Hi, we need our own 10 litre battery crop-spraying drone for the rental fleet. Growers hire one for a few days, so it gets dropped into pickups, landed badly and put away dirty. We'd build about 500 a year. It's a mid-priced machine: cost matters, but so does having it back out the next morning. A broken blade or a bent arm should be a yard repair with hand tools.

It has to carry 10 kg of liquid and run on the packs we already own: 44.4 V, 16 Ah, 240 x 170 x 55 mm, 5 kg each. Aim for 15.8 kg with the pack in and the tank empty. Hovering full, it shouldn't draw more than 3,350 W, and a pack should last at least eight minutes at that load. I want lift in hand for gusts, at least one and a half times the full weight. It should spray at least 1.5 L/min in total over a strip 3 m wide, and not dribble when the pump stops.

For transport it must pack down to fit an 800 mm square and stand no higher than 500 mm. Packing down, changing the pack, filling and draining should all be done by hand, without tools. It should survive landing at three times its full weight, shared over its landing gear. Expect dust, rain, pesticide on everything, and people rinsing it with a hose.

---

**What the brief turns into**

I size for 28 kg full: 18 kg with pack, by my estimate, plus 10 kg of liquid. That weighs 28 × 9.81 = 275 N, or 69 N a rotor on four rotors. For the structure I take 147 N a rotor, a little over twice that. A landing at three times the weight puts 824 N on the ground. The feet stand 120 mm ahead of the middle and 80 mm behind, so with the weight taken at the middle each rear foot bears 0.6 × 824 / 2 = 247 N.

The pack holds 44.4 × 16 = 710 Wh. Using 80 % of it at 3,350 W gives 568 / 3,350 = 10.2 minutes.

**Four large rotors**

Six rotors could survive losing a motor, but they mean half as many arms, folds, controllers and motors again to repair. I take four, so a failed motor brings the machine down; whether the buyer will have that is still to be asked. The flight controller therefore holds it to 7 m/s and 10 m high, cuts all the motors within half a second of losing one, and keeps it inside a fence drawn 50 m clear of people. Three rotors at full lift for that half second could throw the empty machine about 31 m, braking from 7 m/s takes another 8 m, and the rest is for wind.

Size comes from power. For the same lift, ideal hover power varies inversely with rotor diameter. A 610 mm rotor would need about a quarter more than a 762 mm one and break the limit, so I use 762 mm. The motors stand on a 1,100 mm square, which leaves 338 mm between neighbouring discs. A nozzle hangs under each motor, so the spray tracks are 1,100 mm apart.

**Packing down**

Fixed arms would make a square of at least 1,183 mm over the pods. Folding them down fails too: from fold to rotor is 412 mm, but the arm is only 338 mm above the ground. So each outer arm swings 135 degrees level, all the same way round. The rotor axes end up 279 mm from the centrelines and the parked blades reach about 70 mm further, so the machine packs to about 700 mm square.

The fold is a turned fork and tongue on a 5 mm coiled spring pin, whose drag holds the arm where it is put. A sleeve screws on the fork, M42 x 1.5, and its lip draws the tongue in until the flat stop faces are tight. Thrust bends the joint with 147 × 0.412 = 61 N·m, about 1.5 kN of pull across 40 mm. The sleeve also spans both barrels. The three parts are 6061, hard anodised, and an O-ring drags on the sleeve. Whether it stays tight under vibration, and hand tightening keeps the faces shut, has to be tested.

**Arms and frame**

Two 2 mm aluminium plates stand 48 mm apart, with eight split clamps between them. The inner tube is 38 mm outside and 35 inside. At the outer clamp it carries 147 × 0.586 = 86 N·m on 1,510 mm³, or 57 MPa. Three times that beside the cross-screw hole is 171 MPa, against about 500 at 7075's yield; fatigue there has still to be worked out.

Carbon tubes and plates would be lighter. I choose aluminium because clamps, screws and dowels all bear directly on the tube wall and plate edges. The price is mass, and I waist the outer tube to 37 mm to win a little back.

**Liquid low, battery high**

The tank hangs under the middle of the frame, so the balance moves little as it empties. The pack lies on top in an open bay, held by two straps, where it lifts straight out. A tank on top would put the pack underneath, between the skids.

The tank is rotationally moulded HDPE: 500 a year suits a simple tool, and the process gives a closed hollow with no joint. Its filler stands behind the canopy. The sump cap unscrews by hand and takes the strainer with it. Opened full, it would pour pesticide over the hand, so a tee on the pump's inlet has a hand valve in its free arm to empty the tank first, with the filler cap loosened to let air in. A 12 mm hose pushed into the valve leads to a can set lower. The tee lies below the cap's floor, so little more than the suction hose's fill stays behind on that side. The pump and spray hoses stay full; whether the pump can blow them out has to be tried. The canopy is vacuum-formed ASA for the same reason of tool cost.

**Rotor drive**

An outrunner of 120 rpm/V drives each propeller directly; a gearbox would add parts that wear.

- Hover needs about 2.1 N·m at 3,150 rpm; the motor is rated at 3.5.
- At 4,500 rpm the propeller takes about 4.3 N·m; the motor peaks at 6.
- At 6 N·m the windings take 75 A; the controller is good for 80 A.

Two 6901 bearings carry the 12 mm shaft, with a spacer between their inner rings and a wave washer for preload. The shaft's head takes the thrust off the bell.

Each blade pivots separately, so a struck blade can fold and be replaced alone. The pull is about 2.3 kN at 4,500 rpm. A steel pivot held in the hub's floor and its top plate takes it in double shear. Blades are moulded in PA6-GF30 with a 9 mm deep root. It bears 2,300 / (11 × 9) = 23 MPa on its sleeve; its strength when wet and in fatigue isn't shown yet and needs overspeed and endurance runs.

**Pods, sprayer and skids**

Each pod is two die-cast halves clamped on the tube; 2,000 of each a year can carry the dies. The lower half holds the controller and drains through two holes.

Size 015 tips pass about 0.6 L/min at 3 bar, so 0.49 at 2 bar and 1.96 L/min for four. A 5 L/min diaphragm pump covers that. Each nozzle has a diaphragm valve against dripping.

The skids are 20 x 1.5 mm tube in 6063. Taking each leg on its own, the tube is loaded hardest at its lower bend, 205 mm from the rear foot: 247 × 0.205 = 51 N·m on 375 mm³, or 135 MPa. Extruded shoes carry the load through the lower plate into the arm clamps.

**Wires and hoses through a moving joint**

Each arm carries a 10 AWG pair and a signal lead inside its tubes. They pass the fold in an 18 mm flared passage, in a stiff braided sleeve, with slack in the tubes. Liquid runs outside: 12 mm suction hose, 8 mm hose under each arm, and 6 mm beside the drop rod. The distribution board lies on the closed lower plate under a gasketed hatch.

**Assembly and service**

Motors and arms are built on the bench. The power pair's inboard plug is soldered on only after threading, because it doesn't pass the fold. Then come arms, skids, board, tank, upper plate, battery tray and canopy, with propellers and pack last. To fold the machine, the user lifts out the pack, swings the blades back, unscrews each sleeve six turns, slides it out and swings the arm.

**Check against the brief**

- 10 kg of liquid: met. The tank's straight part and belly hold about 10.7 L after the grooves.
- Existing packs: met for size, weight and voltage. Their leads need a QS9 anti-spark plug and the main fuse, and I assume a protection board in each, which the buyer has yet to confirm.
- 15.8 kg: missed. I estimate 18.1 kg; the aluminium arms and plates are part of the cause. Carbon tubes and plates would save only about 0.8 of the 2.3 kg over, so will the buyer take 18.1 kg?
- 3,350 W: to be tested. I estimate 44.4 × 75 A = 3,330 W, with almost no margin. Over the limit, mass must come off or the propeller must grow.
- Eight minutes: to be tested; 10.2 calculated.
- Lift of 1.5 times: to be tested. About 129 N a rotor gives 1.9.
- 1.5 L/min: met by the tips' rating, 1.96 at 2 bar.
- 3 m strip: to be tested in the downwash.
- No dribble: to be tested.
- 800 mm square: met, about 700.
- 500 mm high: met, 442.
- Handling without tools: met for packing down, changing the pack, filling and draining the tank.
- Yard repair: met for blades, which come off with a few screws. A bent arm unclamps with hand tools too, but its tubes are bonded to the fold, so the spare has to be a whole arm.
- Landing: to be tested by dropping; on all four feet the tube's 135 MPa is under 6063-T6's yield of about 215. One skid touching first doubles it to about 270 and bends the tube, so it needs a thicker wall or a stronger alloy.
- Dust, rain, chemicals and hosing: to be tested. Pesticide solvents can craze ASA, ABS and polycarbonate and swell EPDM, so those parts may need other materials.
- Cost: not costed.

Two more weak spots are my choices. The battery plug is the only isolator, and the main fuse has to be a slow one. Hover turns 83 % of the battery's power into shaft power; at that rate full lift draws 4 × 4.3 × 471 / 0.83 / 44.4 = 220 A. So a 200 A slow fuse sits in the pack's positive lead, in a holder on the pack's tail end. It carries a third over its rating for at least two minutes. At 400 A it blows within 15 s, while the 6 AWG wires warm by about 90 °C. A steady fault near 270 A could overheat them first, and there only the pack's protection board helps: it must be shown before release to trip in time, or the wires made thicker. And glass-filled blades untwist a little at speed, by about 1.3 degrees, so I keep their camber low.

**Falls, fire and spilt pesticide**

The model that follows has the drain valve and the main fuse; the flight fence and the motor cut-out are settings in its controller. None of them has been tried yet, and those trials hold up its release.

design.py (build123d, millimetres) builds the pieces and their assembly, and ends with product, the parts list, where each made piece names the folder of its shop programs. Its other words: bodies: what moves as one, the first standing still; joins: how the copies of a body hold; joints: a tree, each at 0 in the pose drawn; stops: copies that meet at the end of a range; cables: drawn only; order: each copy with the way it comes from, and how far; show: about six seconds of the product at work; carries: the load of its use; yearly: how many are made in a year; spec: the ratings, loads, sizes and flows of such a product; drives: what moves each axis; tools: tool points with their payload; balances: it walks, flies, swims or balances. Part 1 of 4:

FILE: design.py
import functools
import math

from build123d import *


BASE = (Align.CENTER, Align.CENTER, Align.MIN)
TOP = (Align.CENTER, Align.CENTER, Align.MAX)
SIDES = (1, -1)
QUARTERS = ((1, 1), (-1, 1), (-1, -1), (1, -1))
CLEAR = {3: 3.4, 4: 4.5, 5: 5.5}
PITCH = {3: 0.5, 4: 0.7, 5: 0.8}
ALUMINIUM = "aluminium 6061-T6"
CLINCH = {3: (4.2, 6.3, 1.5), 4: (5.4, 7.9, 2)}  # captive nuts: shank, body, height

# Layout. An arm's own frame has x outward from the middle of the aircraft and z up from its tube's axis.
DIAGONAL = 1555
ROTOR_X = DIAGONAL / 2
ARM_Z = 338
ARM_ANGLES = (45, 135, 225, 315)
ARM_NAMES = ("front left", "rear left", "rear right", "front right")
ROTOR_HANDS = (-1, 1, -1, 1)  # 1 is anticlockwise from above
BLADE_FOLDS = ((92, 92), (89, 96), (93, 93), (89, 96))  # each blade's angle from straight, as parked

# Canopy
CANOPY_WALL, CANOPY_DRAFT, CANOPY_EDGE = 2.4, 3, 4
SKIRT_Z, EAVES_Z, SHOULDER_Z = 287, 368, 404
CANOPY_X, CANOPY_Y, CANOPY_CORNER = 213, 178, 213
RECESS_X, RECESS_RAMP, RECESS_DEPTH = 78, 14, 10
FIN_Y, FIN_LEAN = 108, 8
TAIL_Z, NOSE_Z, APEX_X, APEX_Z, HOOD_R = 379, 370, 124, 450, 100
CHANNEL_Y, CHANNEL_BANK, CHANNEL_DEPTH = 56, 10, 8
BAY_X, BAY_Y, BAY_R, BAY_SILL_Z = 82, 91, 16, 366
COLLAR_X, COLLAR_W, COLLAR_TOP, COLLAR_BEVEL = 223, 54, 28, 14
NOTCH_D, NOTCH_FLARE, NOTCH_DEPTH, NOTCH_DROP = 41, 3, 9, ARM_Z - SKIRT_Z + 5
PLUG_Y, PLUG_HOLE_D = -58, 40  # the battery plug's way through the tail
CANOPY_SCREW_X, CANOPY_SCREW_Z = 60, 343

# Centre frame: two plates with the arm clamps between them
PLATE = 2
CLAMP_T, CLAMP_W, CLAMP_H, CLAMP_BORE, CLAMP_R, CLAMP_BREAK = 12, 60, 48, 38.1, 3, 0.5
CLAMP_XS, CLAMP_SCREW_Y, CLAMP_TAP = (115, 185), 25, 10
CLAMP_SLIT, CLAMP_SLIT_Z, CLAMP_PINCH_TAP = 3, 10, 30
LOWER_TOP, UPPER_Z = ARM_Z - CLAMP_H / 2, ARM_Z + CLAMP_H / 2
LOWER_Z, UPPER_TOP = LOWER_TOP - PLATE, UPPER_Z + PLATE
LOWER_X, UPPER_X, PLATE_Y, PLATE_CORNER, PLATE_R, CROSS_ACCESS_D = 204, 165, 158, 198, 12, 9
SERVICE_WINDOW, WINDOW_R = (120, 110), 14
HATCH_LAP, HATCH_T, HATCH_GASKET_T = 13, 1.2, 1.5
SHIM_WASHER = (3.05, 6, 1)  # DIN 988; screws tighten on it where they squeeze a foam gasket
BUNDLE_HOLE, LAMP_HOLE = (140, 68), (-150, 40)
BUNDLE_GROMMET, FEED_GROMMET, WIRE_GROMMET, PHASE_GROMMET = (16, 20), (9, 12), (7, 10), (4.8, 8)  # bore and hole
GROMMET_LIP, GROMMET_SQUEEZE = 1.5, 0.35
BRACKET_T, BRACKET_W, BRACKET_FOOT, BRACKET_DROP, BRACKET_R = 2, 28, 32, 27, 2
BRACKET_HOLES, BRACKET_HOLE_Y = (-6, 6), 140

# Battery and its tray
BATTERY, BATTERY_X, BATTERY_EDGE = (240, 170, 55), -48, 6
FUSE, FUSE_AT = (28, 60, 18), (-46, 407)  # its holder stands on the pack's tail end, where the lead comes out
TRAY_T, TRAY_R, TRAY_LIP, TRAY_LIP_W, TRAY_PLAY, PAD_T = 2, 2, 16, 70, 0.5, 1.5
TRAY_SPACER_D, TRAY_SPACER_H, TRAY_SINK_D, TRAY_SPOTS = 8, 5, 6.8, [(x, y) for x in (-102, 102) for y in (-74, 74)]
LIP_PAD = (11, 66)
TRAY_SLOT, TRAY_SLOT_XS, TRAY_SLOT_Y, TRAY_ACCESS_D = (50, 14), (-24, 0, 24, 48), 34, 10
TRAY_TOP = UPPER_TOP + TRAY_SPACER_H + TRAY_T
STRAP_XS, STRAP_W, STRAP_T = (-80, 72), 25, 1.2

# Arm tubes and fold
TUBE_D, TUBE_BORE, WAIST_D, WAIST_FROM, WAIST_RAMP = 38, 35, 37, 50, 4
TUBE_METAL = "aluminium 7075-T6"
TUBE_START, FOLD_X, FOLD_ANGLE = 108, 365, 135
FORK_L, TONGUE_L, SPIGOT_L, BOND_LINE, BARREL_D = 65, 62, 40, 0.15, 40.2
HINGE_BORE, HINGE_WEB, HINGE_RECESS_D, HINGE_RECESS_FROM, HINGE_RECESS_SHORT = 32, 15, 36, 20, 4
FORK_COLLAR_L, SEAL_X, SEAL_GROOVE_W, SEAL_GROOVE_D, SEAL_RING = 10, -51.5, 2.5, 39.5, (39, 1.5)
LOCK_THREAD, LOCK_PITCH, LOCK_THREAD_L, LOCK_SPARE = 42, 1.5, 10, 4
LOCK_ALLOWANCE = 0.08  # the fork's thread is cut so much under size and the sleeve's over, so that they are 6g and 6G once hard anodised
PIN_Y, PIN_D, PIN_L, KNUCKLE_R, KNUCKLE_FILLET = 12.5, 5, 24, 5.5, 6.5
COILED_PIN, TONGUE_EYE_D = (2.9, 5.06), 5.03  # ISO 8750, bore and outside; it is fast in the fork and drags in the eye with about 2.5 N m
TONGUE_T, FORK_GAP, RELIEF_DEPTH, RELIEF_Y, RELIEF_R = 12, 12.2, 11, 0.5, 3.5
WIRE_WAY_D, WIRE_WAY_Y, WIRE_FLARE, WIRE_BREAK = 18, -5.5, 2, 0.8
DOWEL_D, DOWEL_L, DOWEL_HOLE_D, DOWEL_IN, PIN_PRESS = 4, 36, 4.1, 25, 0.02
SLEEVE_D, SLEEVE_NUT_D, SLEEVE_NUT_L, SLEEVE_BORE, SLEEVE_MOUTH_D, SLEEVE_SHORT, SLEEVE_LIP_D, SLEEVE_LIP_L = 44, 45, 22, 40.5, 42.1, 1, 38.4, 4
SLEEVE_RINGS, SLEEVE_RING_W, SLEEVE_RING_DEPTH, SLEEVE_RING_BREAK = (-22, -16, 36, 42), 2, 0.5, 0.3
GROMMET_X, GROMMET_D, GROMMET_L, GROMMET_NECK_D, GROMMET_NECK_L, GROMMET_BORE = 222, 50, 9, 40.6, 4, 37
CLIP_XS, CLIP_W, CLIP_T = (284, 522, 655), 8, 1.2
HOSE_D, SUCTION_D, TAIL_HOSE_D = 8, 12, 6

# Motor pod: its origin is where the rotor's axis meets the tube's
POD_D, POD_WALL, POD_DRAFT = 83, 2.5, 2.5
POD_TOP, DECK_T, SEAT_D, SEAT_Z, BOWL_DEPTH, BOWL_EDGE = 14, 3, 50, 15, 24, 7
SADDLE_D, SADDLE_FROM, SADDLE_TO, TUBE_STOP, THROAT_D = 44, -95, -43, -47, 32
MOUTH_DRAFT = 3  # the saddle's open end, where the die's halves shut on each other
POD_PARTING, POD_GASKET_T, POD_GASKET_W = 0.5, 1.5, 3.5  # each half ends short of the middle, so that the screws close them on the tube
LUG_XS, LUG_Y, LUG_D, LUG_T, LUG_FILLET = (-86, -56), 24.5, 9, 6.5, 1
POD_PIN_X, POD_PIN_L, POD_BOSS_D, POD_BOSS_Z = -71, 8, 9, 24  # the pin sets the rotor upright and keeps the pod on its tube
POST_AT, POST_ANGLE, TOP_POST_D, BOWL_POST_D, POST_WELL_D = 33, 45, 7, 11.5, 7
PHASE_HOLE_AT, PHASE_HOLE_ANGLES, PHASE_HOLE_D = 31, (-22, 0, 22), PHASE_GROMMET[1]
POD_DRAIN_D, POD_DRAIN_X = 5, 30  # the bowl's floor drains at both ends of the controller
POD_GATE = (9, 2)  # a flat on the rim, where the gate is trimmed
ESC, ESC_X = (44, 42, 18), -4
ESC_BLOCK, ESC_BLOCK_X, PHASE_PLUG, PHASE_TONGUE, PHASE_PITCH = (16, 26, 12), -27, (10, 24, 7), (7, 22, 6), 7.5  # its sockets, level with the tube's axis
TUBE_END = ROTOR_X + TUBE_STOP

# Motor, its inside
MOTOR_PILOT_D, MOTOR_PCD, MOTOR_TAP, MOTOR_FOOT_D, MOTOR_BASE_BORE = 28, 36, 10, 48, 21
MOTOR_LOW, STATOR_Z, MOTOR_HIGH = SEAT_Z - 3, 20, 43
STATOR_D, STATOR_BORE, STATOR_H, STATOR_TEETH, YOKE_D, COIL_END = 75, 44, 20, 36, 51, 2.5
RING_BORE, RING_Z, MAGNETS, MAGNET_W, MAGNET_BORE = 80, 17, 42, 4.4, 76
BELL_Z, BELL_TOP, BELL_WEB, BELL_SPIGOT, BELL_HUB_D = 44, 50, 3, 2.5, 38
VENTS, VENT_AT, VENT_W, VENT_SPAN = 6, 30, 9, 30
BEARING_BORE, BEARING_D, BEARING_W, INNER_RING_D, OUTER_RING_BORE = 12, 24, 6, 15.8, 16.4  # ball bearing 6901
BEARING_PRESS, BEARING_SLIP = 0.012, 0.01  # the lower bearing is fast; the upper one slides on its wave washer
WAVE_T, SHAFT_HEAD_D, SHAFT_HEAD_H, SHAFT_PRESS, JOURNAL_PRESS, SHAFT_TAP = 0.5, 15.95, 4, 0.03, 0.005, 12
SHAFT_SHORT, BEARING_SPACER_BORE = 0.2, 12.1  # the shaft ends inside the lower ring, so that its screw clamps both rings and their spacer
KEEPER = (5.3, 15, 1.2)  # large washer ISO 7093 M5: bore, outside, thickness

# Propeller, 30 x 12 inch
ROTOR_D, PIVOT_Y = 762, 35
HUB_W, HUB_END_D, HUB_BORE, HUB_PCD = 32, 24, 16, 26
HUB_FOOT, HUB_FLOOR, HUB_BLOCK_L, HUB_PLATE_T = 4, 6, 34, 3
ROOT_D, ROOT_T, ROOT_DRAFT, SHIM_D, SHIM_T = 32, 9, 2, 20, 1  # each root bears 2.3 kN at 4500 rpm
BUSH_D, BUSH_PLAY, BUSH_SEAT_D, BUSH_PRESS, BUSH_HEAD_D, BUSH_HEAD_H, BUSH_TAP = 8, 0.06, 9, 0.04, 12, 2, 12
ROOT_WEB, ROOT_RIM, ROOT_BOSS_D, ROOT_CORED = 4.2, 3.5, 19, 5  # both faces are cored to a web, over so many sections
INLAY_D, INLAY_GROOVE_D, INLAY_GROOVE_W = 11, 10, 2  # the sleeve that is moulded into each root
DRAG_RING, DRAG_GROOVE_W, DRAG_GROOVE_DEPTH, ROOT_PLAY = (14, 2), 2.5, 1.4, 0.2  # an O-ring, squeezed a fifth, presses each root up for friction
HUB_GAP = ROOT_T + 2 * SHIM_T + ROOT_PLAY
HUB_H = HUB_FOOT + HUB_FLOOR + HUB_GAP
BLADE_SEAT = ROOT_T / 2 + SHIM_T - HUB_GAP  # the hub's floor, from the middle of the root
BLADE_Z = BELL_TOP + HUB_FOOT + HUB_FLOOR - BLADE_SEAT
BLADE_L, BLADE_TRAIL, BLADE_CAMBER = ROTOR_D / 2 - PIVOT_Y, 0.9, 0.03  # camber: a share of the chord, low so that the neck lies on the line of pull and the blade keeps its pitch
BLADE_ROWS = [(2, 28, 14, 0, 8, 0), (11, 28, 14, 0, 8, 0), (20, 28, 14, 1, 8, 0), (36, 33, 13.5, 9, 7, 0), (56, 47, 15, 17, 5.6, 0.5), (80, 54, 17, 18, 4.5, 1), (140, 51, 17, 14, 4, 2.5),
              (210, 44, 15, 11, 3.5, 4), (280, 35, 13, 9, 2.9, 6), (322, 29, 11, 8.5, 2.4, 7), (BLADE_L, 22, 7, 8, 2, 7.5)]
BLADE_OVER = 103  # from straight to where a blade's neck meets the hub

# Drop rod and nozzle, below the pod
SOCKET_FLANGE_D, SOCKET_FLANGE_T, SOCKET_PCD, SOCKET_PILOT_D, SOCKET_PILOT_H = 40, 4, 31, 20, 2
SOCKET_D, SOCKET_TIP_D, SOCKET_L, SOCKET_GRIP = 23, 20, 59, 28
ROD_D, ROD_BORE, ROD_L, ROD_PLAY, ROD_DRAIN_D = 14, 12, 111, 0.3, 3
ROD_TOP = -BOWL_DEPTH - SOCKET_L + SOCKET_GRIP
NOZZLE_TOP = ROD_TOP - ROD_L
NOZZLE_D, NOZZLE_L, NOZZLE_SPIGOT_L, NOZZLE_THREAD, NOZZLE_PITCH, NOZZLE_THREAD_L = 17, 47, 14, 18, 1.5, 11
VALVE_Z, VALVE_D, VALVE_REACH, NOZZLE_BORE, NOZZLE_PORT_X, NOZZLE_PORT = -17, 26, 38, 4, -18, 28
TIP_FLANGE_D, TIP_FLANGE_T, TIP_D, TIP_L, TIP_GASKET_T = 15, 2.5, 11, 16, 2
CAP_D, CAP_L, CAP_NOSE_D, CAP_NOSE_L, CAP_WING_W, CAP_WING_T, CAP_TAP = 24, 14, 16, 5, 35, 2.5, 11
TIP_SQUEEZE = 0.3
UNION_X, UNION_Z, UNION_SLOPE, UNION_L = 732, -58, 37, 36

# Skids
SKID_D, SKID_WALL, SKID_BEND_R = 20, 1.5, 50
SKID_X, SKID_Y, SKID_Z = 319, 262, 18  # the corners of the ground run
SKID_KNEE, SKID_END, SKID_TOP_Z = 223, 112, 298  # the stubs run inward under the arms
SHOE_X, SHOE_L = sum(CLAMP_XS) / 2, CLAMP_XS[1] - CLAMP_XS[0] + CLAMP_T
SHOE_BORE, SHOE_D, SHOE_FLANGE_T, SHOE_FILLET, SHOE_DOWEL_L = 20.3, 24.4, 3.5, 1, 24
FOOT_XS, FOOT_D, FOOT_L, FOOT_CUFF_D, FOOT_CUFF_L, FOOT_BORE = (120, -80), 2 * SKID_Z, 26, 26, 7, 19.6

# Tank, 10 litres
TANK_X, TANK_Y, TANK_R, TANK_WALL, TANK_EDGE, TANK_DRAFT = 148, 158, 24, 3, 8, 1
TANK_TOP, TANK_LOW = 275, 153
BELLY_X, BELLY_Y, BELLY_Z = 95, 66, 133
GROOVE_X, GROOVE_MOUTH, GROOVE_ROOT, GROOVE_DEPTH, GROOVE_EDGE, LEDGE_Z = 60, 64, 30, 26, 6, 257
TOP_RIB, TOP_RIB_DEPTH, TOP_RIB_XS = (260, 24), 5, (-100, 0, 100)
HANGER_Y, HANGER_D, HANGER_NECK_D, HANGER_HOLE_D, HANGER_TAP = 142.5, 14, 8, 10, 12
FILLER_X, FILLER_Y, FILLER_D, FILLER_PITCH, FILLER_H = -275, 50, 70, 4, 24.5
SPOUT_W, SPOUT_NOSE_Z, SPOUT_ROOT_Z = 96, 240, 185
SUMP_AT, SUMP_D, SUMP_PITCH, SUMP_H = (-60, 32), 50, 3, 19
NECK_WALL, NECK_FLANGE, NECK_FLANGE_T, NECK_SPIGOT = 6, 5, 3, 2
RUN_OUT = 1.5  # pitches: the relief behind a neck's thread, and the groove behind a cap's
LID_WALL, LID_SHORT, LID_UNDERCUT, LID_GASKET_T, LID_SQUEEZE, LID_RIBS = 3, 4, 0.7, 4, 1.2, 12
LID_LAND = 0.3  # the gasket's seat stands off the cap's floor, so that it is faced in one cut
VENT_D, RELIEF_HOLE_D, RELIEF_HOLE_AT, UMBRELLA_D = 5, 2, 5.5, 17
OUTLET_D, OUTLET_PITCH, OUTLET_L, OUTLET_HOLE_D = 13.16, 1.337, 11, 13.5  # G1/4
OUTLET_SEAL, OUTLET_SQUEEZE = (13.2, 17, 1.5), 0.3
INSERT_D, INSERT_L, INSERT_HOLE_L, INSERT_CORE_D = 5, 6, 7, 4  # the inserts' seats are moulded small, and all drilled in one jig
PUMP_X, PUMP_FOOT_Y, PUMP_HOLES, PUMP_FOOT_T, PUMP_HEAD, PUMP_MOTOR_D, PUMP_PORT = 40, 36, (62, 40), 2, 46, 43, 38
PUMP_Z = BELLY_Z - PUMP_FOOT_T - PUMP_HEAD / 2 - 2
DRAIN_X, DRAIN_Y, DRAIN_REACH, DRAIN_OUT = -11, 15, 22, 26  # the tee on the pump's inlet, and the hand valve in its free arm
LEVEL, LEVEL_AT, LEVEL_HOLES, LEVEL_EAR = (32, 24, 12), (-50, -44), (-22, 22), 6  # it senses through the belly
TEE_Y, TEE_Z, TEE_REACH, TEE_BOSS_D, TEE_TAP = 70, 294, 22, 8, 8
RISER_AT = (128, -66)
METER_L, ELBOW_DROP, ELBOW_REACH, ELBOW_ANGLE = 52, 13, 26, 165

# Electrics
BOARD_X, BOARD_Y, BOARD_CORNER, BOARD_T, BOARD_R = 70, 60, 80, 2, 4
BOARD_HOLES, BOARD_HOLE_D, BOARD_SPACER = [(20 * x, 50 * y) for x, y in QUARTERS], 3.2, 5
BOARD_Z = LOWER_TOP + BOARD_SPACER
BOARD_TOP = BOARD_Z + BOARD_T
XT90_AT, XT90, XT90_PITCH, XT30_SPOTS, XT30, XT30_PITCH = 62, (10.2, 21.6, 9), 10.9, ((60, 14), (60, -14)), (5.2, 10.2, 7), 5
FEED_SPOTS, FEED_DRILL, XT90_DRILL, XT30_DRILL = ((-54, 10), (-54, -10)), 6.2, 5.2, 1.8
CONTROLLER, DAMPER_T, END_PORTS, SIDE_PORT_X, SIGNAL_PORT = (73, 48, 16), 3, (-15, -9, -3, 3, 9, 15), 18, (2, 4.6, 7)
RECEIVER, RECEIVER_AT = (48, 28, 12), (128, -22)
POWER_MODULE, POWER_MODULE_AT = (46, 34, 14), (128, 22)
ANTENNA_D, ANTENNA_H, ANTENNA_X, ANTENNA_HOLE = 56, 15, 132, (90, 0)
RADAR, RADAR_AT, RADAR_TILT, RADAR_HOLES, RADAR_HOLE_Z = (40, 62, 36), (184, 8, 298), 15, (-10, 10), -8  # it leans forward, so that its beam passes the tank
STIRRUP_DROP, STIRRUP_HOLES = 31, (-20, 20)
LAMP, LAMP_AT = (16, 24, 36), (-194, -24)
INLET, INLET_HOLES, PLUG_L, PLUG_TONGUE = (34, 36, 18), (-10, 10), 36, (14, 28, 12)  # anti-spark pair QS9


def sin(angle):
    return math.sin(math.radians(angle))


def cos(angle):
    return math.cos(math.radians(angle))


def tan(angle):
    return math.tan(math.radians(angle))


def polar(radius, angle, across=0):
    return (radius * cos(angle) - across * sin(angle), radius * sin(angle) + across * cos(angle))


def cross(pcd):
    """Four holes on a circle, at 45 degrees to the axes."""
    return [polar(pcd / 2, angle) for angle in ARM_ANGLES]


def broken(points):
    """An outline of (radius, height); a third number breaks that corner by so much."""
    out = []
    for k, point in enumerate(points):
        here = Vector(*point[:2])
        if len(point) == 2:
            out.append(point)
        else:
            for other in (points[k - 1], points[(k + 1) % len(points)]):
                spot = here + (Vector(*other[:2]) - here).normalized() * point[2]
                out.append((spot.X, spot.Y))
    return out


def section(points, axis="Z"):
    """The half section of a round piece, for revolving about that axis."""
    with BuildSketch(Plane.XZ if axis == "Z" else Plane.XY) as half:
        Polygon(*[point if axis == "Z" else point[::-1] for point in broken(points)], align=None)
    return half.sketch


def octagon(x, y, corner):
    """The corners of a rectangle whose own corners are cut square to the arms."""
    half = [(x, corner * math.sqrt(2) - x), (corner * math.sqrt(2) - y, y)]
    half += [(-a, b) for a, b in half[::-1]]
    return half + [(-a, -b) for a, b in half]


# ---------------------------------------------------------------- canopy

def hood_profile(drop, inset):
    """The canopy from the side: a long rise from the tail, over the hood and down to the nose."""
    rise = (APEX_Z - TAIL_Z) / (APEX_X + CANOPY_X)
    fall = (APEX_Z - NOSE_Z) / (CANOPY_X - APEX_X)
    past = 30
    end = CANOPY_X + past
    with BuildSketch(Plane.XZ) as profile:
        Polygon((-end, SKIRT_Z - past), (end, SKIRT_Z - past), (end, NOSE_Z - past * fall + drop), (APEX_X, APEX_Z - drop), (-end, TAIL_Z - past * rise - drop), align=None)
        fillet(profile.vertices().sort_by(Axis.Y)[-1], HOOD_R)
        if inset:
            offset(amount=-inset, kind=Kind.INTERSECTION)
    return profile.sketch


@functools.cache
def canopy_collar(inset, low):
    """The six-sided arch through which an arm leaves."""
    top, wide = ARM_Z + COLLAR_TOP - inset, COLLAR_W / 2 - inset
    bevel = COLLAR_BEVEL - inset * (1 - tan(22.5))
    side = [(wide + (top - low) * tan(CANOPY_DRAFT), low), (wide + bevel * tan(CANOPY_DRAFT), top - bevel), (wide - bevel, top)]
    with BuildPart() as collar:
        with BuildSketch(Plane.YZ.offset(COLLAR_X - 30 - inset)):
            Polygon(*side, *[(-y, z) for y, z in side[::-1]], align=None)
        extrude(amount=35)
        split(bisect_by=Plane((COLLAR_X - inset, 0, SKIRT_Z), z_dir=(cos(CANOPY_DRAFT), 0, sin(CANOPY_DRAFT))), keep=Keep.BOTTOM)
        fillet([e for e in collar.edges() if e.center().Z > SKIRT_Z + 1 and e.center().X > COLLAR_X - 25], 3 - inset)
    return collar.part


@functools.cache
def canopy_body(inset, low=SKIRT_Z):
    """The canopy as a solid; with an inset, the room inside it. Its skirt ends at low."""
    side = octagon(CANOPY_X, CANOPY_Y, CANOPY_CORNER)[:2] + [(RECESS_X + RECESS_RAMP, CANOPY_Y), (RECESS_X, CANOPY_Y - RECESS_DEPTH)]
    half = side + [(-x, y) for x, y in side[::-1]]
    slope, past = (SHOULDER_Z - EAVES_Z) / (CANOPY_Y - FIN_Y), 20
    front = [(CANOPY_Y + past, SKIRT_Z - past), (CANOPY_Y + past, EAVES_Z - past * slope), (FIN_Y, SHOULDER_Z), (FIN_Y - (APEX_Z - SHOULDER_Z) * tan(FIN_LEAN), APEX_Z)]
    bank = [(CHANNEL_Y + CHANNEL_BANK + inset / 3, -CHANNEL_DEPTH / 2), (CHANNEL_Y - CHANNEL_BANK / 2 + inset / 3, CHANNEL_DEPTH)]
    with BuildPart() as channel:  # it runs down the middle of the hood
        with Locations((0, 0, SKIRT_Z)):
            Box(CANOPY_X + past, 2 * bank[0][0] - 2, APEX_Z - SKIRT_Z, align=(Align.MIN, Align.CENTER, Align.MIN))
        loft([Pos(Y=y) * hood_profile(drop, inset) for y, drop in bank + [(-y, drop) for y, drop in bank[::-1]]], ruled=True, mode=Mode.SUBTRACT)
    with BuildPart() as body:
        with BuildSketch(Plane.XY.offset(low)):
            Polygon(*half, *[(-x, -y) for x, y in half], align=None)
            if inset:
                offset(amount=-inset, kind=Kind.INTERSECTION)
        extrude(amount=APEX_Z - low)
        draft(body.faces().filter_by(Axis.Z, reverse=True), Plane.XY.offset(SKIRT_Z), CANOPY_DRAFT)
        with BuildSketch(Plane.YZ) as outline:
            Polygon(*front, *[(-y, z) for y, z in front[::-1]], align=None)
            fillet(outline.vertices().group_by(Axis.Y)[-2], CANOPY_EDGE)
            if inset:
                offset(amount=-inset, kind=Kind.INTERSECTION)
        extrude(amount=CANOPY_X + past, both=True, mode=Mode.INTERSECT)
        extrude(hood_profile(0, inset), CANOPY_Y + past, both=True, mode=Mode.INTERSECT)
        fillet([e for e in body.edges() if e.center().Z > SKIRT_Z + 1], CANOPY_EDGE - inset)
        add(channel.part, mode=Mode.SUBTRACT)
        add([canopy_collar(inset, low).rotate(Axis.Z, angle) for angle in ARM_ANGLES])
    return body.part


def canopy_wall_y(z, inset):
    """Where the recessed side wall stands at that height."""
    return CANOPY_Y - RECESS_DEPTH - inset - (z - SKIRT_Z) * tan(CANOPY_DRAFT)


CANOPY_SCREWS = [Plane((x * CANOPY_SCREW_X, y * canopy_wall_y(CANOPY_SCREW_Z, 0), CANOPY_SCREW_Z), (1, 0, 0), (0, y * cos(CANOPY_DRAFT), sin(CANOPY_DRAFT))) for x, y in QUARTERS]


# The notches are cut with the canopy standing on the opposite collar.
NOTCH_SEAT = Pos(COLLAR_X - (ARM_Z - SKIRT_Z) * tan(CANOPY_DRAFT), 0, ARM_Z) * Rot(Y=CANOPY_DRAFT)
INLET_Z = LOWER_Z - INLET[2] / 2
CANOPY_HOLES = [*[(seat, CLEAR[4]) for seat in CANOPY_SCREWS], (Plane((-CANOPY_X, PLUG_Y, INLET_Z), z_dir=(-1, 0, 0)), PLUG_HOLE_D)]


def make_canopy():
    with BuildPart() as canopy:
        add(canopy_body(0))
        add(canopy_body(CANOPY_WALL), mode=Mode.SUBTRACT)
        with BuildSketch(Plane.XY.offset(BAY_SILL_Z)):  # the battery bay, open toward the tail
            with Locations((BAY_X, 0)):
                RectangleRounded(2 * CANOPY_X, 2 * BAY_Y, BAY_R, align=(Align.MAX, Align.CENTER))
        extrude(amount=APEX_Z - BAY_SILL_Z, mode=Mode.SUBTRACT)
        with BuildSketch(*[Plane(Rot(Z=angle) * NOTCH_SEAT * Plane.YZ.location) for angle in ARM_ANGLES]):  # open below, so that it drops over the arms
            Circle(NOTCH_D / 2)
            Polygon((NOTCH_D / 2, 0), (-NOTCH_D / 2, 0), (-NOTCH_D / 2 - NOTCH_FLARE, -NOTCH_DROP), (NOTCH_D / 2 + NOTCH_FLARE, -NOTCH_DROP), align=None)
        extrude(amount=NOTCH_DEPTH, both=True, mode=Mode.SUBTRACT)
        for seat, d in CANOPY_HOLES:
            with Locations(seat):
                Hole(d / 2, NOTCH_DEPTH)
    return canopy.part


BRACKET_Y = canopy_wall_y(UPPER_Z, CANOPY_WALL)  # where the bracket's two outer faces meet
BRACKET_SCREW = Plane((0, CANOPY_SCREWS[0].origin.Y, CANOPY_SCREW_Z), (1, 0, 0), CANOPY_SCREWS[0].z_dir).offset(-CANOPY_WALL)


def make_canopy_bracket():
    """Hangs under the upper plate; its leg lies against the canopy's leaning side."""
    corner = Vector(BRACKET_Y, UPPER_Z)
    down, inward = Vector(sin(CANOPY_DRAFT), -cos(CANOPY_DRAFT)), Vector(-cos(CANOPY_DRAFT), -sin(CANOPY_DRAFT))
    heel, toe = corner - Vector(BRACKET_FOOT, 0), corner + down * BRACKET_DROP
    inner = corner + Vector(-BRACKET_T * tan(45 - CANOPY_DRAFT / 2), -BRACKET_T)
    with BuildPart() as bracket:
        with BuildSketch(Plane.YZ) as side:
            Polygon(corner, heel, heel - Vector(0, BRACKET_T), inner, toe + inward * BRACKET_T, toe, align=None)
            fillet(side.vertices().sort_by_distance(corner)[0], BRACKET_R + BRACKET_T)
            fillet(side.vertices().sort_by_distance(inner)[0], BRACKET_R)
        extrude(amount=BRACKET_W / 2, both=True)
        with Locations(*[(x, BRACKET_HOLE_Y, UPPER_Z) for x in BRACKET_HOLES], BRACKET_SCREW):
            Hole(CLINCH[4][0] / 2, BRACKET_T)
    return bracket.part


# ---------------------------------------------------------------- centre frame

CLAMP_HOLES = [polar(x, angle, side * CLAMP_SCREW_Y) for angle in ARM_ANGLES for x in CLAMP_XS for side in SIDES]
CROSS_HOLES = [polar(CLAMP_XS[1], angle) for angle in ARM_ANGLES]
HANGER_HOLES = [(x * GROOVE_X, y * HANGER_Y) for x, y in QUARTERS]
BRACKET_PLATE_HOLES = [(x * CANOPY_SCREW_X + along, y * BRACKET_HOLE_Y) for x, y in QUARTERS for along in BRACKET_HOLES]
TRAY_HOLES = [(BATTERY_X + x, y) for x, y in TRAY_SPOTS]
HATCH_HOLES = [(side * (SERVICE_WINDOW[0] + HATCH_LAP) / 2, 0) for side in SIDES] + [(0, side * (SERVICE_WINDOW[1] + HATCH_LAP) / 2) for side in SIDES]
HATCH_HOLES += [tuple(way * (size / 2 - WINDOW_R + (WINDOW_R + HATCH_LAP / 2) * cos(45)) for way, size in zip(quarter, SERVICE_WINDOW)) for quarter in QUARTERS]
RADAR_PLATE_HOLES = [(RADAR_AT[0], RADAR_AT[1] + y) for y in STIRRUP_HOLES]
INLET_X = -LOWER_X + INLET[0] / 2
INLET_PLATE_HOLES = [(INLET_X + INLET[0] / 4, PLUG_Y + y) for y in INLET_HOLES]
TEE_HOLES = [(0, side * TEE_Y) for side in (0, *SIDES)] + [RISER_AT]
LOWER_HOLES = {CLEAR[3]: RADAR_PLATE_HOLES + INLET_PLATE_HOLES + TEE_HOLES, CLINCH[3][0]: BOARD_HOLES, CLEAR[4]: CLAMP_HOLES, CLEAR[5]: HANGER_HOLES,
               WIRE_GROMMET[1]: [LAMP_HOLE], FEED_GROMMET[1]: FEED_SPOTS, BUNDLE_GROMMET[1]: [BUNDLE_HOLE]}
UPPER_HOLES = {CLINCH[3][0]: TRAY_HOLES + HATCH_HOLES, CLEAR[4]: CLAMP_HOLES + BRACKET_PLATE_HOLES, CROSS_ACCESS_D: CROSS_HOLES, WIRE_GROMMET[1]: [ANTENNA_HOLE]}


def window_outline(lap=0):
    with BuildSketch() as outline:
        RectangleRounded(*[size + 2 * lap for size in SERVICE_WINDOW], WINDOW_R + lap)
    return outline.sketch


def frame_plate(length, holes, window=False):
    with BuildPart() as plate:
        with BuildSketch() as outline:
            Polygon(*octagon(length, PLATE_Y, PLATE_CORNER), align=None)
            fillet(outline.vertices(), PLATE_R)
            if window:
                add(window_outline(), mode=Mode.SUBTRACT)
            for d, spots in holes.items():
                with Locations(*spots):
                    Circle(d / 2, mode=Mode.SUBTRACT)
        extrude(amount=PLATE)
    return plate.part


def make_lower_plate():
    """The closed floor of the electrics' bay."""
    return frame_plate(LOWER_X, LOWER_HOLES)


def make_upper_plate():
    """In flight it is in compression, so its sides are left whole."""
    return frame_plate(UPPER_X, UPPER_HOLES, window=True)


def make_hatch():
    """Shuts the window over the board against what runs down the battery bay."""
    with BuildPart() as hatch:
        extrude(window_outline(HATCH_LAP), HATCH_T)
        with Locations(*HATCH_HOLES):
            Hole(CLEAR[3] / 2)
    return hatch.part


def make_hatch_gasket():
    with BuildPart() as gasket:
        with BuildSketch():
            add(window_outline(HATCH_LAP))
            add(window_outline(), mode=Mode.SUBTRACT)
            with Locations(*HATCH_HOLES):
                Circle(SHIM_WASHER[1] / 2, mode=Mode.SUBTRACT)
        extrude(amount=HATCH_GASKET_T)
    return gasket.part


STIRRUP = Pos(*RADAR_AT[:2], LOWER_Z)
RADAR_SEAT = Pos(*RADAR_AT) * Rot(Y=-RADAR_TILT)
STIRRUP_SCREWS = [Plane((STIRRUP.inverse() * RADAR_SEAT * Pos(x, side * (RADAR[1] / 2 + BRACKET_T), RADAR_HOLE_Z)).position, z_dir=(0, side, 0)) for side in SIDES for x in RADAR_HOLES]


def make_radar_stirrup():
    """Hangs from z = 0 and holds the radar by its ends."""
    with BuildPart() as stirrup:
        with BuildSketch(Plane.YZ) as front:
            Rectangle(RADAR[1] + 2 * BRACKET_T, STIRRUP_DROP, align=(Align.CENTER, Align.MAX))
            fillet(front.vertices().group_by(Axis.Y)[-1], BRACKET_R + BRACKET_T)
            with Locations((0, -BRACKET_T)):
                RectangleRounded(RADAR[1], 2 * STIRRUP_DROP, BRACKET_R, align=(Align.CENTER, Align.MAX), mode=Mode.SUBTRACT)
        extrude(amount=RADAR[0] / 2, both=True)
        fillet(stirrup.edges().filter_by(Axis.Y).group_by(Axis.Z)[0], BRACKET_R)
        with Locations(*[(0, y) for y in STIRRUP_HOLES]):
            Hole(CLINCH[3][0] / 2, BRACKET_T)
        with Locations(*STIRRUP_SCREWS):
            Hole(CLEAR[3] / 2, BRACKET_T)
    return stirrup.part


def make_arm_clamp():
    """A spacer between the plates; the plate screw on the slit side draws it shut on the tube."""
    with BuildPart() as clamp:
        with BuildSketch(Plane.YZ):
            RectangleRounded(CLAMP_W, CLAMP_H, CLAMP_R / 2)
            Circle(CLAMP_BORE / 2, mode=Mode.SUBTRACT)
        extrude(amount=CLAMP_T / 2, both=True)
        chamfer(clamp.edges().filter_by(GeomType.CIRCLE).group_by(SortBy.RADIUS)[-1], CLAMP_BREAK)
        with Locations((0, CLAMP_W / 4, CLAMP_SLIT_Z)):
            Box(CLAMP_T, CLAMP_W / 2 + 2, CLAMP_SLIT, mode=Mode.SUBTRACT)
        with Locations((0, -CLAMP_SCREW_Y, CLAMP_H / 2), (0, 0, CLAMP_H / 2)):
            Cylinder(4 / 2, CLAMP_TAP, align=TOP, mode=Mode.SUBTRACT)
        with Locations(*[(0, side * CLAMP_SCREW_Y, -CLAMP_H / 2) for side in SIDES]):
            Cylinder(4 / 2, CLAMP_TAP, align=BASE, mode=Mode.SUBTRACT)
        with Locations((0, CLAMP_SCREW_Y, CLAMP_H / 2)):
            Cylinder(4 / 2, CLAMP_PINCH_TAP, align=TOP, mode=Mode.SUBTRACT)
            Cylinder(CLEAR[4] / 2, CLAMP_H / 2 - CLAMP_SLIT_Z, align=TOP, mode=Mode.SUBTRACT)
        with Locations(*[(0, side * CLAMP_SCREW_Y, 0) for side in SIDES]):  # the tap holes run right through
            Cylinder((4 - PITCH[4]) / 2, CLAMP_H, mode=Mode.SUBTRACT)
    return clamp.part


TRAY_L = BATTERY[0] + 2 * (TRAY_PLAY + PAD_T + TRAY_T)
TRAY_FLAT_L = TRAY_L - 2 * (TRAY_T + TRAY_R)
TRAY_RELIEF = 6  # the floor ends this far short of the lips' bends
TRAY_ACCESS = [(x - BATTERY_X, y) for x, y in CLAMP_HOLES if abs(y) < BATTERY[1] / 2 and abs(x - BATTERY_X) < BATTERY[0] / 2]


def tray_floor():
    with BuildSketch() as floor:
        RectangleRounded(TRAY_FLAT_L - 2 * TRAY_RELIEF, BATTERY[1], BATTERY_EDGE)
        with Locations(*[(x, side * TRAY_SLOT_Y) for x in TRAY_SLOT_XS for side in SIDES]):
            SlotOverall(*TRAY_SLOT, rotation=90, mode=Mode.SUBTRACT)
        with Locations(*TRAY_ACCESS):
            Circle(TRAY_ACCESS_D / 2, mode=Mode.SUBTRACT)
    return floor.sketch


def make_battery_tray():
    """A slotted plate with a lip at each end; z = 0 is its underside."""
    with BuildPart() as tray:
        with BuildSketch(Plane.XZ) as side:
            Rectangle(TRAY_L, TRAY_LIP, align=(Align.CENTER, Align.MIN))
            fillet(side.vertices().group_by(Axis.Y)[0], TRAY_R + TRAY_T)
            with Locations((0, TRAY_T)):
                RectangleRounded(TRAY_L - 2 * TRAY_T, 2 * TRAY_LIP, TRAY_R, align=(Align.CENTER, Align.MIN), mode=Mode.SUBTRACT)
            Rectangle(TRAY_FLAT_L - 2 * TRAY_RELIEF, 2 * TRAY_LIP, mode=Mode.SUBTRACT)
        extrude(amount=TRAY_LIP_W / 2, both=True)
        extrude(tray_floor(), TRAY_T)
        with Locations(*[(x, y, TRAY_T) for x, y in TRAY_SPOTS]):
            CounterSinkHole(CLEAR[3] / 2, TRAY_SINK_D / 2, counter_sink_angle=90)
    return tray.part


PAD = (BATTERY[0] - 2 * BATTERY_EDGE - 8, 2 * TRAY_SLOT_Y + TRAY_SLOT[0])


def make_battery_pad():
    with BuildPart() as pad:
        with BuildSketch():
            RectangleRounded(*PAD, BATTERY_EDGE)
        extrude(amount=PAD_T)
    return pad.part


def make_lip_pad():
    """Keeps the pack's end off the tray's lip."""
    with BuildPart() as pad:
        with BuildSketch():
            RectangleRounded(*LIP_PAD, TRAY_R)
        extrude(amount=PAD_T)
    return pad.part


def make_distribution_board():
    with BuildPart() as board:
        with BuildSketch() as outline:
            Polygon(*octagon(BOARD_X, BOARD_Y, BOARD_CORNER), align=None)
            fillet(outline.vertices(), BOARD_R)
            for d, spots in ((BOARD_HOLE_D, BOARD_HOLES), (FEED_DRILL, FEED_SPOTS), (XT90_DRILL, [polar(XT90_AT, angle, side * XT90_PITCH / 2) for angle in ARM_ANGLES for side in SIDES]),
                             (XT30_DRILL, [(x, y + side * XT30_PITCH / 2) for x, y in XT30_SPOTS for side in SIDES])):
                with Locations(*spots):
                    Circle(d / 2, mode=Mode.SUBTRACT)
        extrude(amount=BOARD_T)
    return board.part


# ---------------------------------------------------------------- skids

SKID_PATH = [(*polar(SKID_END, 45), SKID_TOP_Z), (*polar(SKID_KNEE, 45), SKID_TOP_Z), (SKID_X, SKID_Y, SKID_Z)]
SKID_PATH += [(-x, y, z) for x, y, z in SKID_PATH[::-1]]
SKID_DOWELS = [Plane((*polar(SHOE_X, angle, SKID_D / 2), SKID_TOP_Z), z_dir=(*polar(1, angle + 90), 0)) for angle in ARM_ANGLES[:2]]


def make_skid():
    with BuildPart() as skid:
        with BuildLine() as path:
            FilletPolyline(*SKID_PATH, radius=SKID_BEND_R)
        with BuildSketch(Plane(SKID_PATH[0], z_dir=Vector(SKID_PATH[1]) - Vector(SKID_PATH[0]))):
            Circle(SKID_D / 2)
            Circle(SKID_D / 2 - SKID_WALL, mode=Mode.SUBTRACT)
        sweep(path=path.wire())
        with Locations(*SKID_DOWELS):
            Hole(DOWEL_HOLE_D / 2, SKID_D + 1)
    return skid.part


SHOE_TOP = LOWER_Z - SKID_TOP_Z
SHOE_HOLES = [(x - SHOE_X, side * CLAMP_SCREW_Y) for x in CLAMP_XS for side in SIDES]


def skid_shoe_section():
    with BuildSketch(Plane.YZ) as profile:
        with Locations((0, SHOE_TOP)):
            RectangleRounded(CLAMP_W, SHOE_FLANGE_T, SHOE_FILLET, align=(Align.CENTER, Align.MAX))
        Circle(SHOE_D / 2)
        fillet([v for v in profile.vertices() if abs(v.X) < SHOE_D / 2 and abs(v.Y - SHOE_TOP + SHOE_FLANGE_T) < 0.01], SHOE_FILLET)
        Circle(SHOE_BORE / 2, mode=Mode.SUBTRACT)
    return profile.sketch


def make_skid_shoe():
    """Bonded and pinned on the skid's end; its screws go through the lower plate into both arm clamps, which take the landing."""
    with BuildPart() as shoe:
        extrude(skid_shoe_section(), SHOE_L / 2, both=True)
        with Locations(*SHOE_HOLES):
            Hole(CLEAR[4] / 2)
        with Locations(Plane.XZ):
            Hole((DOWEL_D - PIN_PRESS) / 2)
    return shoe.part


def make_foot():
    half = [(FOOT_BORE / 2, FOOT_L / 2 + FOOT_CUFF_L, 0.8), (FOOT_CUFF_D / 2 - 0.5, FOOT_L / 2 + FOOT_CUFF_L), (FOOT_CUFF_D / 2, FOOT_L / 2), (FOOT_D / 2 - 0.3, FOOT_L / 2, 3)]
    with BuildPart() as foot:
        revolve(section([*half, (FOOT_D / 2, 0), *[(r, -z, *rest) for r, z, *rest in half[::-1]]]), Axis.Z)
    return foot.part


# ---------------------------------------------------------------- tank

@functools.cache
def tank_spout(inset):
    """The filler's beak at the tail, its floor sloping back into the tank."""
    nose, root = FILLER_X - SPOUT_W / 2, -TANK_X + 2 * TANK_R
    fall = Vector(SPOUT_ROOT_Z - SPOUT_NOSE_Z, 0, -(-TANK_X - nose)).normalized()
    with BuildPart() as spout:
        with BuildSketch(Plane.XY.offset(TANK_TOP - inset)):
            with Locations((FILLER_X, FILLER_Y)):
                Circle(SPOUT_W / 2 - inset)
                Rectangle(root - FILLER_X, SPOUT_W - 2 * inset, align=(Align.MIN, Align.CENTER))
        extrude(amount=TANK_LOW - TANK_TOP + inset)
        split(bisect_by=Plane((nose, 0, SPOUT_NOSE_Z), z_dir=fall).offset(-inset), keep=Keep.BOTTOM)
        rims = [spout.faces().sort_by(Axis.Z)[-1], spout.faces().sort_by(Axis((0, 0, 0), fall))[-1]]
        fillet([e for face in rims for e in face.edges() if e.center().X < root - 1], TANK_EDGE - inset)
    return spout.part


@functools.cache
def tank_groove(inset):
    """An upright groove in the side, under the ledge by which the tank hangs."""
    flare = (GROOVE_MOUTH - GROOVE_ROOT) / 2 / GROOVE_DEPTH
    root, past = TANK_Y - GROOVE_DEPTH, GROOVE_DEPTH + 10
    with BuildPart() as groove:
        with BuildSketch(Plane.XY.offset(LEDGE_Z + inset)):
            Polygon((-GROOVE_ROOT / 2, root), (GROOVE_ROOT / 2, root), (GROOVE_ROOT / 2 + flare * past, root + past), (-GROOVE_ROOT / 2 - flare * past, root + past), align=None)
            if inset:
                offset(amount=inset, kind=Kind.INTERSECTION)
        extrude(amount=BELLY_Z - LEDGE_Z - inset)
        draft(groove.faces().filter_by(Axis.Z, reverse=True), Plane.XY.offset(LEDGE_Z), TANK_DRAFT)
        fillet([e for e in groove.edges() if e.center().Z > TANK_LOW and e.center().Y < root + past - 5], 3 + inset)
    return groove.part


def flute(radius):
    with BuildPart() as shape:
        with BuildSketch():
            SlotCenterToCenter(TOP_RIB[0] - TOP_RIB[1], 2 * radius, rotation=90)
            split(bisect_by=Plane.YZ)
        revolve(axis=Axis.Y)
    return shape.part


PUMP_SCREWS = [(PUMP_X + x * PUMP_HOLES[0] / 2, PUMP_FOOT_Y + y * PUMP_HOLES[1] / 2) for x, y in QUARTERS]
LEVEL_SCREWS = [(LEVEL_AT[0] + x, LEVEL_AT[1]) for x in LEVEL_HOLES]
INSERT_SEATS = [(x, y, BELLY_Z) for x, y in PUMP_SCREWS + LEVEL_SCREWS]


@functools.cache
def tank_body(inset):
    """The tank as a solid; with an inset, the room inside it."""
    lean = (TANK_TOP - TANK_LOW) * tan(TANK_DRAFT)
    with BuildPart() as body:
        for z, x, y in ((TANK_TOP - inset, TANK_X, TANK_Y), (TANK_LOW + 0.8 * inset, TANK_X - lean, TANK_Y - lean)):
            with BuildSketch(Plane.XY.offset(z)):
                RectangleRounded(2 * (x - inset), 2 * (y - inset), TANK_R - inset)
        with BuildSketch(Plane.XY.offset(BELLY_Z + inset)):  # the floor falls to a flat belly
            RectangleRounded(2 * BELLY_X, 2 * BELLY_Y, TANK_R / 2)
        loft(ruled=True)
        fillet([e for e in body.edges() if e.bounding_box().size.Z < 1 and e.center().Z > TANK_LOW - 1], TANK_EDGE - inset)
        add([tank_groove(inset).rotate(Axis.Z, turn).translate((side * GROOVE_X, 0, 0)) for side in SIDES for turn in (0, 180)], mode=Mode.SUBTRACT)
        fillet(body.edges(Select.NEW), GROOVE_EDGE - inset)
        add(tank_spout(inset))
        fillet([e for e in body.edges(Select.NEW) if e.center().Z < TANK_TOP - TANK_EDGE], TANK_WALL + inset)
        with Locations(*[(x, 0, TANK_TOP + (TOP_RIB[1] ** 2 / 4 - TOP_RIB_DEPTH ** 2) / 2 / TOP_RIB_DEPTH) for x in TOP_RIB_XS]):  # flutes that keep the top flat
            add(flute((TOP_RIB[1] ** 2 / 4 + TOP_RIB_DEPTH ** 2) / 2 / TOP_RIB_DEPTH + inset), mode=Mode.SUBTRACT)
        with Locations(*[(x, y, LEDGE_Z - 5) for x, y in HANGER_HOLES]):  # closed pillars through the ledges
            Cylinder(HANGER_HOLE_D / 2 + inset, TANK_TOP - LEDGE_Z + 10, align=BASE, mode=Mode.SUBTRACT)
        with Locations(*INSERT_SEATS):  # blind, cored bosses for the inserts
            Cylinder(INSERT_CORE_D / 2 + inset, INSERT_HOLE_L, align=BASE, mode=Mode.SUBTRACT)
            with Locations((0, 0, INSERT_HOLE_L)):
                Sphere(INSERT_CORE_D / 2 + inset, mode=Mode.SUBTRACT)
    return body.part


FILLER_SEAT, SUMP_SEAT = Plane((FILLER_X, FILLER_Y, TANK_TOP), (1, 0, 0), (0, 0, 1)), Plane((*SUMP_AT, BELLY_Z), (1, 0, 0), (0, 0, -1))
TANK_OPENINGS = [(FILLER_SEAT, FILLER_D - 2 * (NECK_WALL - NECK_SPIGOT)), (SUMP_SEAT, SUMP_D - 2 * (NECK_WALL - NECK_SPIGOT))]


def make_tank():
    with BuildPart() as tank:
        add(tank_body(0))
        add(tank_body(TANK_WALL), mode=Mode.SUBTRACT)
        for seat, d in TANK_OPENINGS:
            with Locations(seat):
                Hole(d / 2, TANK_WALL + 1)
        with Locations(*INSERT_SEATS):
            Cylinder(INSERT_D / 2, INSERT_HOLE_L, align=BASE, mode=Mode.SUBTRACT)
    return tank.part


def neck_profile(thread, pitch, height):
    """A threaded neck; its flange is spin-welded to the tank at z = 0."""
    bore, major, root, flange = thread / 2 - NECK_WALL, thread / 2, thread / 2 - 0.7 * pitch, thread / 2 + NECK_FLANGE
    spigot, relief = bore + NECK_SPIGOT - 0.1, NECK_FLANGE_T + RUN_OUT * pitch
    return [(bore, -TANK_WALL), (spigot, -TANK_WALL, 0.5), (spigot, 0), (flange, 0), (flange, NECK_FLANGE_T, 0.5), (major, NECK_FLANGE_T), (root, NECK_FLANGE_T), (root, relief),
            (major, relief), (major, height, pitch / 2), (bore, height, 0.3)]


def neck(thread, pitch, height):
    with BuildPart() as piece:
        revolve(section(neck_profile(thread, pitch, height)), Axis.Z)
    return piece.part


def make_filler_neck():
    return neck(FILLER_D, FILLER_PITCH, FILLER_H)


def make_sump_neck():
    return neck(SUMP_D, SUMP_PITCH, SUMP_H)


HANGER_L = LOWER_Z - LEDGE_Z
HANGER_PROFILE = [(0, 0), (HANGER_NECK_D / 2, 0, 0.4), (HANGER_NECK_D / 2, TANK_TOP - LEDGE_Z), (HANGER_D / 2, TANK_TOP - LEDGE_Z, 0.5), (HANGER_D / 2, HANGER_L, 0.5), (0, HANGER_L)]


def tap_hole(d, depth):
    """A blind thread with its drilled run-out and point, down from z = 0."""
    core, drilled = (d - PITCH[d]) / 2, depth + 3 * PITCH[d]
    with BuildPart() as hole:
        revolve(section([(0, 0), (d / 2, 0), (d / 2, -depth), (core, -depth), (core, -drilled), (0, -drilled - core / tan(70))]), Axis.Z)
    return hole.part


def make_tank_hanger():
    """Its neck passes through the ledge, so that the screw tightens on metal."""
    with BuildPart() as hanger:
        revolve(section(HANGER_PROFILE), Axis.Z)
        with Locations(Pos(Z=HANGER_L), Rot(X=180)):
            add(tap_hole(5, HANGER_TAP), mode=Mode.SUBTRACT)
    return hanger.part


def gasket_bore(thread):
    return thread - 2 * NECK_WALL - 2

def screw_lid(thread, pitch, height, opening):
    """A ribbed lid, open toward -z, its floor at z = 0; the gasket lies on a raised land, and is caught in the groove behind the thread."""
    rim, undercut, groove, skirt, land = thread / 2 + LID_WALL, thread / 2 + LID_UNDERCUT, RUN_OUT * pitch, height - LID_SHORT, gasket_bore(thread) / 2
    with BuildPart() as lid:
        revolve(section([(opening / 2, LID_WALL), (opening / 2, 0), (land, 0), (land, -LID_LAND), (undercut, -LID_LAND), (undercut, -groove), (thread / 2, -groove), (thread / 2, -skirt), (rim, -skirt),
                         (rim - (skirt + LID_WALL) * tan(1.5), LID_WALL, 1.5)]), Axis.Z)
        with BuildSketch(Plane.XY.offset(-skirt)):
            with PolarLocations(rim, LID_RIBS):
                Rectangle(4, 2.4)
        extrude(amount=skirt, taper=1.5)
    return lid.part


def make_filler_cap():
    with BuildPart() as cap:
        add(screw_lid(FILLER_D, FILLER_PITCH, FILLER_H, VENT_D))
        with Locations(*cross(2 * RELIEF_HOLE_AT)):  # under the breather's umbrella
            Hole(RELIEF_HOLE_D / 2)
    return cap.part


def make_sump_cap():
    """The outlet elbow passes through it, and the strainer is its nut."""
    return screw_lid(SUMP_D, SUMP_PITCH, SUMP_H, OUTLET_HOLE_D)


def ring(bore, outside, thickness):
    with BuildPart() as piece:
        with BuildSketch():
            Circle(outside / 2)
            Circle(bore / 2, mode=Mode.SUBTRACT)
        extrude(amount=thickness)
    return piece.part


FILLER_GASKET, SUMP_GASKET = [(gasket_bore(thread), thread + 1) for thread in (FILLER_D, SUMP_D)]  # closed-cell FKM sponge, which a hand squeezes


def make_filler_gasket():
    return ring(*FILLER_GASKET, LID_GASKET_T)


def make_sump_gasket():
    return ring(*SUMP_GASKET, LID_GASKET_T)


# ---------------------------------------------------------------- arm and fold

INNER_TUBE_L, OUTER_TUBE_L = FOLD_X - FORK_L - TUBE_START, TUBE_END - FOLD_X - TONGUE_L
CROSS_SCREW_X, CROSS_HOLE_D = CLAMP_XS[1] - TUBE_START, 4.1
INNER_TUBE_PROFILE = [(TUBE_BORE / 2, 0, 0.3), (TUBE_D / 2, 0, 0.5), (TUBE_D / 2, INNER_TUBE_L, 0.3), (TUBE_BORE / 2, INNER_TUBE_L, 0.3)]
OUTER_TUBE_PROFILE = [(TUBE_BORE / 2, 0, 0.3), (TUBE_D / 2, 0, 0.3), (TUBE_D / 2, WAIST_FROM), (WAIST_D / 2, WAIST_FROM + WAIST_RAMP), (WAIST_D / 2, OUTER_TUBE_L - WAIST_FROM - WAIST_RAMP),
                      (TUBE_D / 2, OUTER_TUBE_L - WAIST_FROM), (TUBE_D / 2, OUTER_TUBE_L, 0.5), (TUBE_BORE / 2, OUTER_TUBE_L, 0.3)]
TUBE_PIN_X = OUTER_TUBE_L + POD_PIN_X - TUBE_STOP


def make_inner_tube():
    with BuildPart() as tube:
        revolve(section(INNER_TUBE_PROFILE, "X"), Axis.X)
        with Locations((INNER_TUBE_L - DOWEL_IN, 0, TUBE_D / 2)):
            Hole(DOWEL_HOLE_D / 2, TUBE_D / 4)
        with Locations((CROSS_SCREW_X, 0, TUBE_D / 2)):  # the cross screw's tip keeps it from twisting
            Hole(CROSS_HOLE_D / 2, TUBE_D / 4)
    return tube.part


def make_outer_tube():
    with BuildPart() as tube:
        revolve(section(OUTER_TUBE_PROFILE, "X"), Axis.X)
        with Locations(*[(x, 0, TUBE_D / 2) for x in (DOWEL_IN, TUBE_PIN_X)]):  # in one line; the dowel stops on the far wall, sunk below the sleeve's way
            Hole(DOWEL_HOLE_D / 2, TUBE_D / 4)
    return tube.part


# Fork and tongue are both drawn toward -x from the face on which they meet.
COLLAR_FACE_X, SEAL_TO = FORK_COLLAR_L - FORK_L, SEAL_X + SEAL_GROOVE_W
LOCK_THREAD_TO = SEAL_TO + LOCK_THREAD_L


def hinge_ends(barrel):
    """What fork and tongue share: the knuckle's stock, the bore with its recess, and the spigot that is bonded in the tube."""
    end, bore, recess, spigot = -barrel - SPIGOT_L, HINGE_BORE / 2, HINGE_RECESS_D / 2, TUBE_BORE / 2 - BOND_LINE
    return [(BARREL_D / 2, KNUCKLE_R), (0, KNUCKLE_R), (0, -HINGE_WEB), (bore, -HINGE_WEB), (bore, -HINGE_RECESS_FROM), (recess, -HINGE_RECESS_FROM), (recess, HINGE_RECESS_SHORT - barrel),
            (bore, HINGE_RECESS_SHORT - barrel), (bore, end, 0.4), (spigot, end, 0.6), (spigot, -barrel)]


FORK_PROFILE = hinge_ends(FORK_L) + [(SLEEVE_D / 2, -FORK_L, 2), (SLEEVE_D / 2, COLLAR_FACE_X, 0.3), (LOCK_THREAD / 2, COLLAR_FACE_X), (LOCK_THREAD / 2, SEAL_X), (SEAL_GROOVE_D / 2, SEAL_X),
                                     (SEAL_GROOVE_D / 2, SEAL_TO), (LOCK_THREAD / 2, SEAL_TO), (LOCK_THREAD / 2, LOCK_THREAD_TO), (BARREL_D / 2, LOCK_THREAD_TO + 1)]
TONGUE_PROFILE = hinge_ends(TONGUE_L) + [(BARREL_D / 2, -TONGUE_L, 0.1)]


def knuckle_outline():
    """A hinge half from above: the flat face that stops it open, the knuckle, and the bevel that stops it folded."""
    reach, back = BARREL_D / 2 + 3, FORK_L + SPIGOT_L + 5
    bevel = (reach - PIN_Y) * tan(FOLD_ANGLE / 2)
    with BuildSketch() as outline:
        Polygon((0, -reach), (0, PIN_Y), (-bevel, reach), (-back, reach), (-back, -reach), align=None)
        with Locations((0, PIN_Y)):
            Circle(KNUCKLE_R)
        fillet([v for v in outline.vertices() if abs(math.hypot(v.X, v.Y - PIN_Y) - KNUCKLE_R) < 0.01 and v.X < 0.01], KNUCKLE_FILLET)
    return outline.sketch


WIRE_MOUTH_D = WIRE_WAY_D + 2 * WIRE_FLARE + 2


def wire_way():
    """Flared at the stop face, where the wires bend, and chamfered behind, where they slide."""
    bore, mouth = WIRE_WAY_D / 2, WIRE_MOUTH_D / 2
    with BuildPart() as way:
        revolve(section([(0, KNUCKLE_R), (mouth, KNUCKLE_R), (mouth, mouth - bore - WIRE_FLARE), (bore, -WIRE_FLARE), (bore, WIRE_BREAK - HINGE_WEB), (bore + WIRE_BREAK, -HINGE_WEB), (0, -HINGE_WEB)], "X"), Axis.X)
    return way.part


def hinge_half(profile, barrel, reliefs):
    with BuildPart() as half:
        revolve(section(profile, "X"), Axis.X)
        extrude(knuckle_outline(), SLEEVE_D, both=True, mode=Mode.INTERSECT)
        with BuildSketch(Plane.YZ.offset(-RELIEF_DEPTH)):  # room for the other half's knuckle
            for low, high in reliefs:
                with Locations((RELIEF_Y, low)):
                    RectangleRounded(BARREL_D, high - low, RELIEF_R, align=Align.MIN)
        extrude(amount=2 * RELIEF_DEPTH, mode=Mode.SUBTRACT)
        with Locations((0, WIRE_WAY_Y)):
            add(wire_way(), mode=Mode.SUBTRACT)
        with Locations((-barrel - DOWEL_IN, 0)):
            Hole((DOWEL_D - PIN_PRESS) / 2)
    return half.part


def make_hinge_fork():
    with BuildPart() as fork:
        add(hinge_half(FORK_PROFILE, FORK_L, [(-FORK_GAP / 2, FORK_GAP / 2)]))
        with Locations((0, PIN_Y)):
            Hole((PIN_D - PIN_PRESS) / 2)
    return fork.part


def make_hinge_tongue():
    with BuildPart() as tongue:
        add(hinge_half(TONGUE_PROFILE, TONGUE_L, [(-BARREL_D, -TONGUE_T / 2), (TONGUE_T / 2, BARREL_D)]))
        with Locations((0, PIN_Y)):
            Hole(TONGUE_EYE_D / 2)
    return tongue.part


SLEEVE_FROM, SLEEVE_TO = COLLAR_FACE_X + SLEEVE_SHORT, TONGUE_L + SLEEVE_LIP_L
NUT_THREAD_FROM, NUT_THREAD_TO = SEAL_TO + SLEEVE_SHORT, LOCK_THREAD_TO + LOCK_SPARE
SLEEVE_PROFILE = [(SLEEVE_MOUTH_D / 2, SLEEVE_FROM, 0.5), (SLEEVE_MOUTH_D / 2, NUT_THREAD_FROM), (LOCK_THREAD / 2, NUT_THREAD_FROM), (LOCK_THREAD / 2, NUT_THREAD_TO), (SLEEVE_BORE / 2, NUT_THREAD_TO),
                  (SLEEVE_BORE / 2, TONGUE_L), (SLEEVE_LIP_D / 2, TONGUE_L), (SLEEVE_LIP_D / 2, SLEEVE_TO, 0.5), (SLEEVE_D / 2, SLEEVE_TO, 1),
                  (SLEEVE_D / 2, SLEEVE_FROM + SLEEVE_NUT_L + 2), (SLEEVE_NUT_D / 2, SLEEVE_FROM + SLEEVE_NUT_L), (SLEEVE_NUT_D / 2, SLEEVE_FROM, 0.3)]
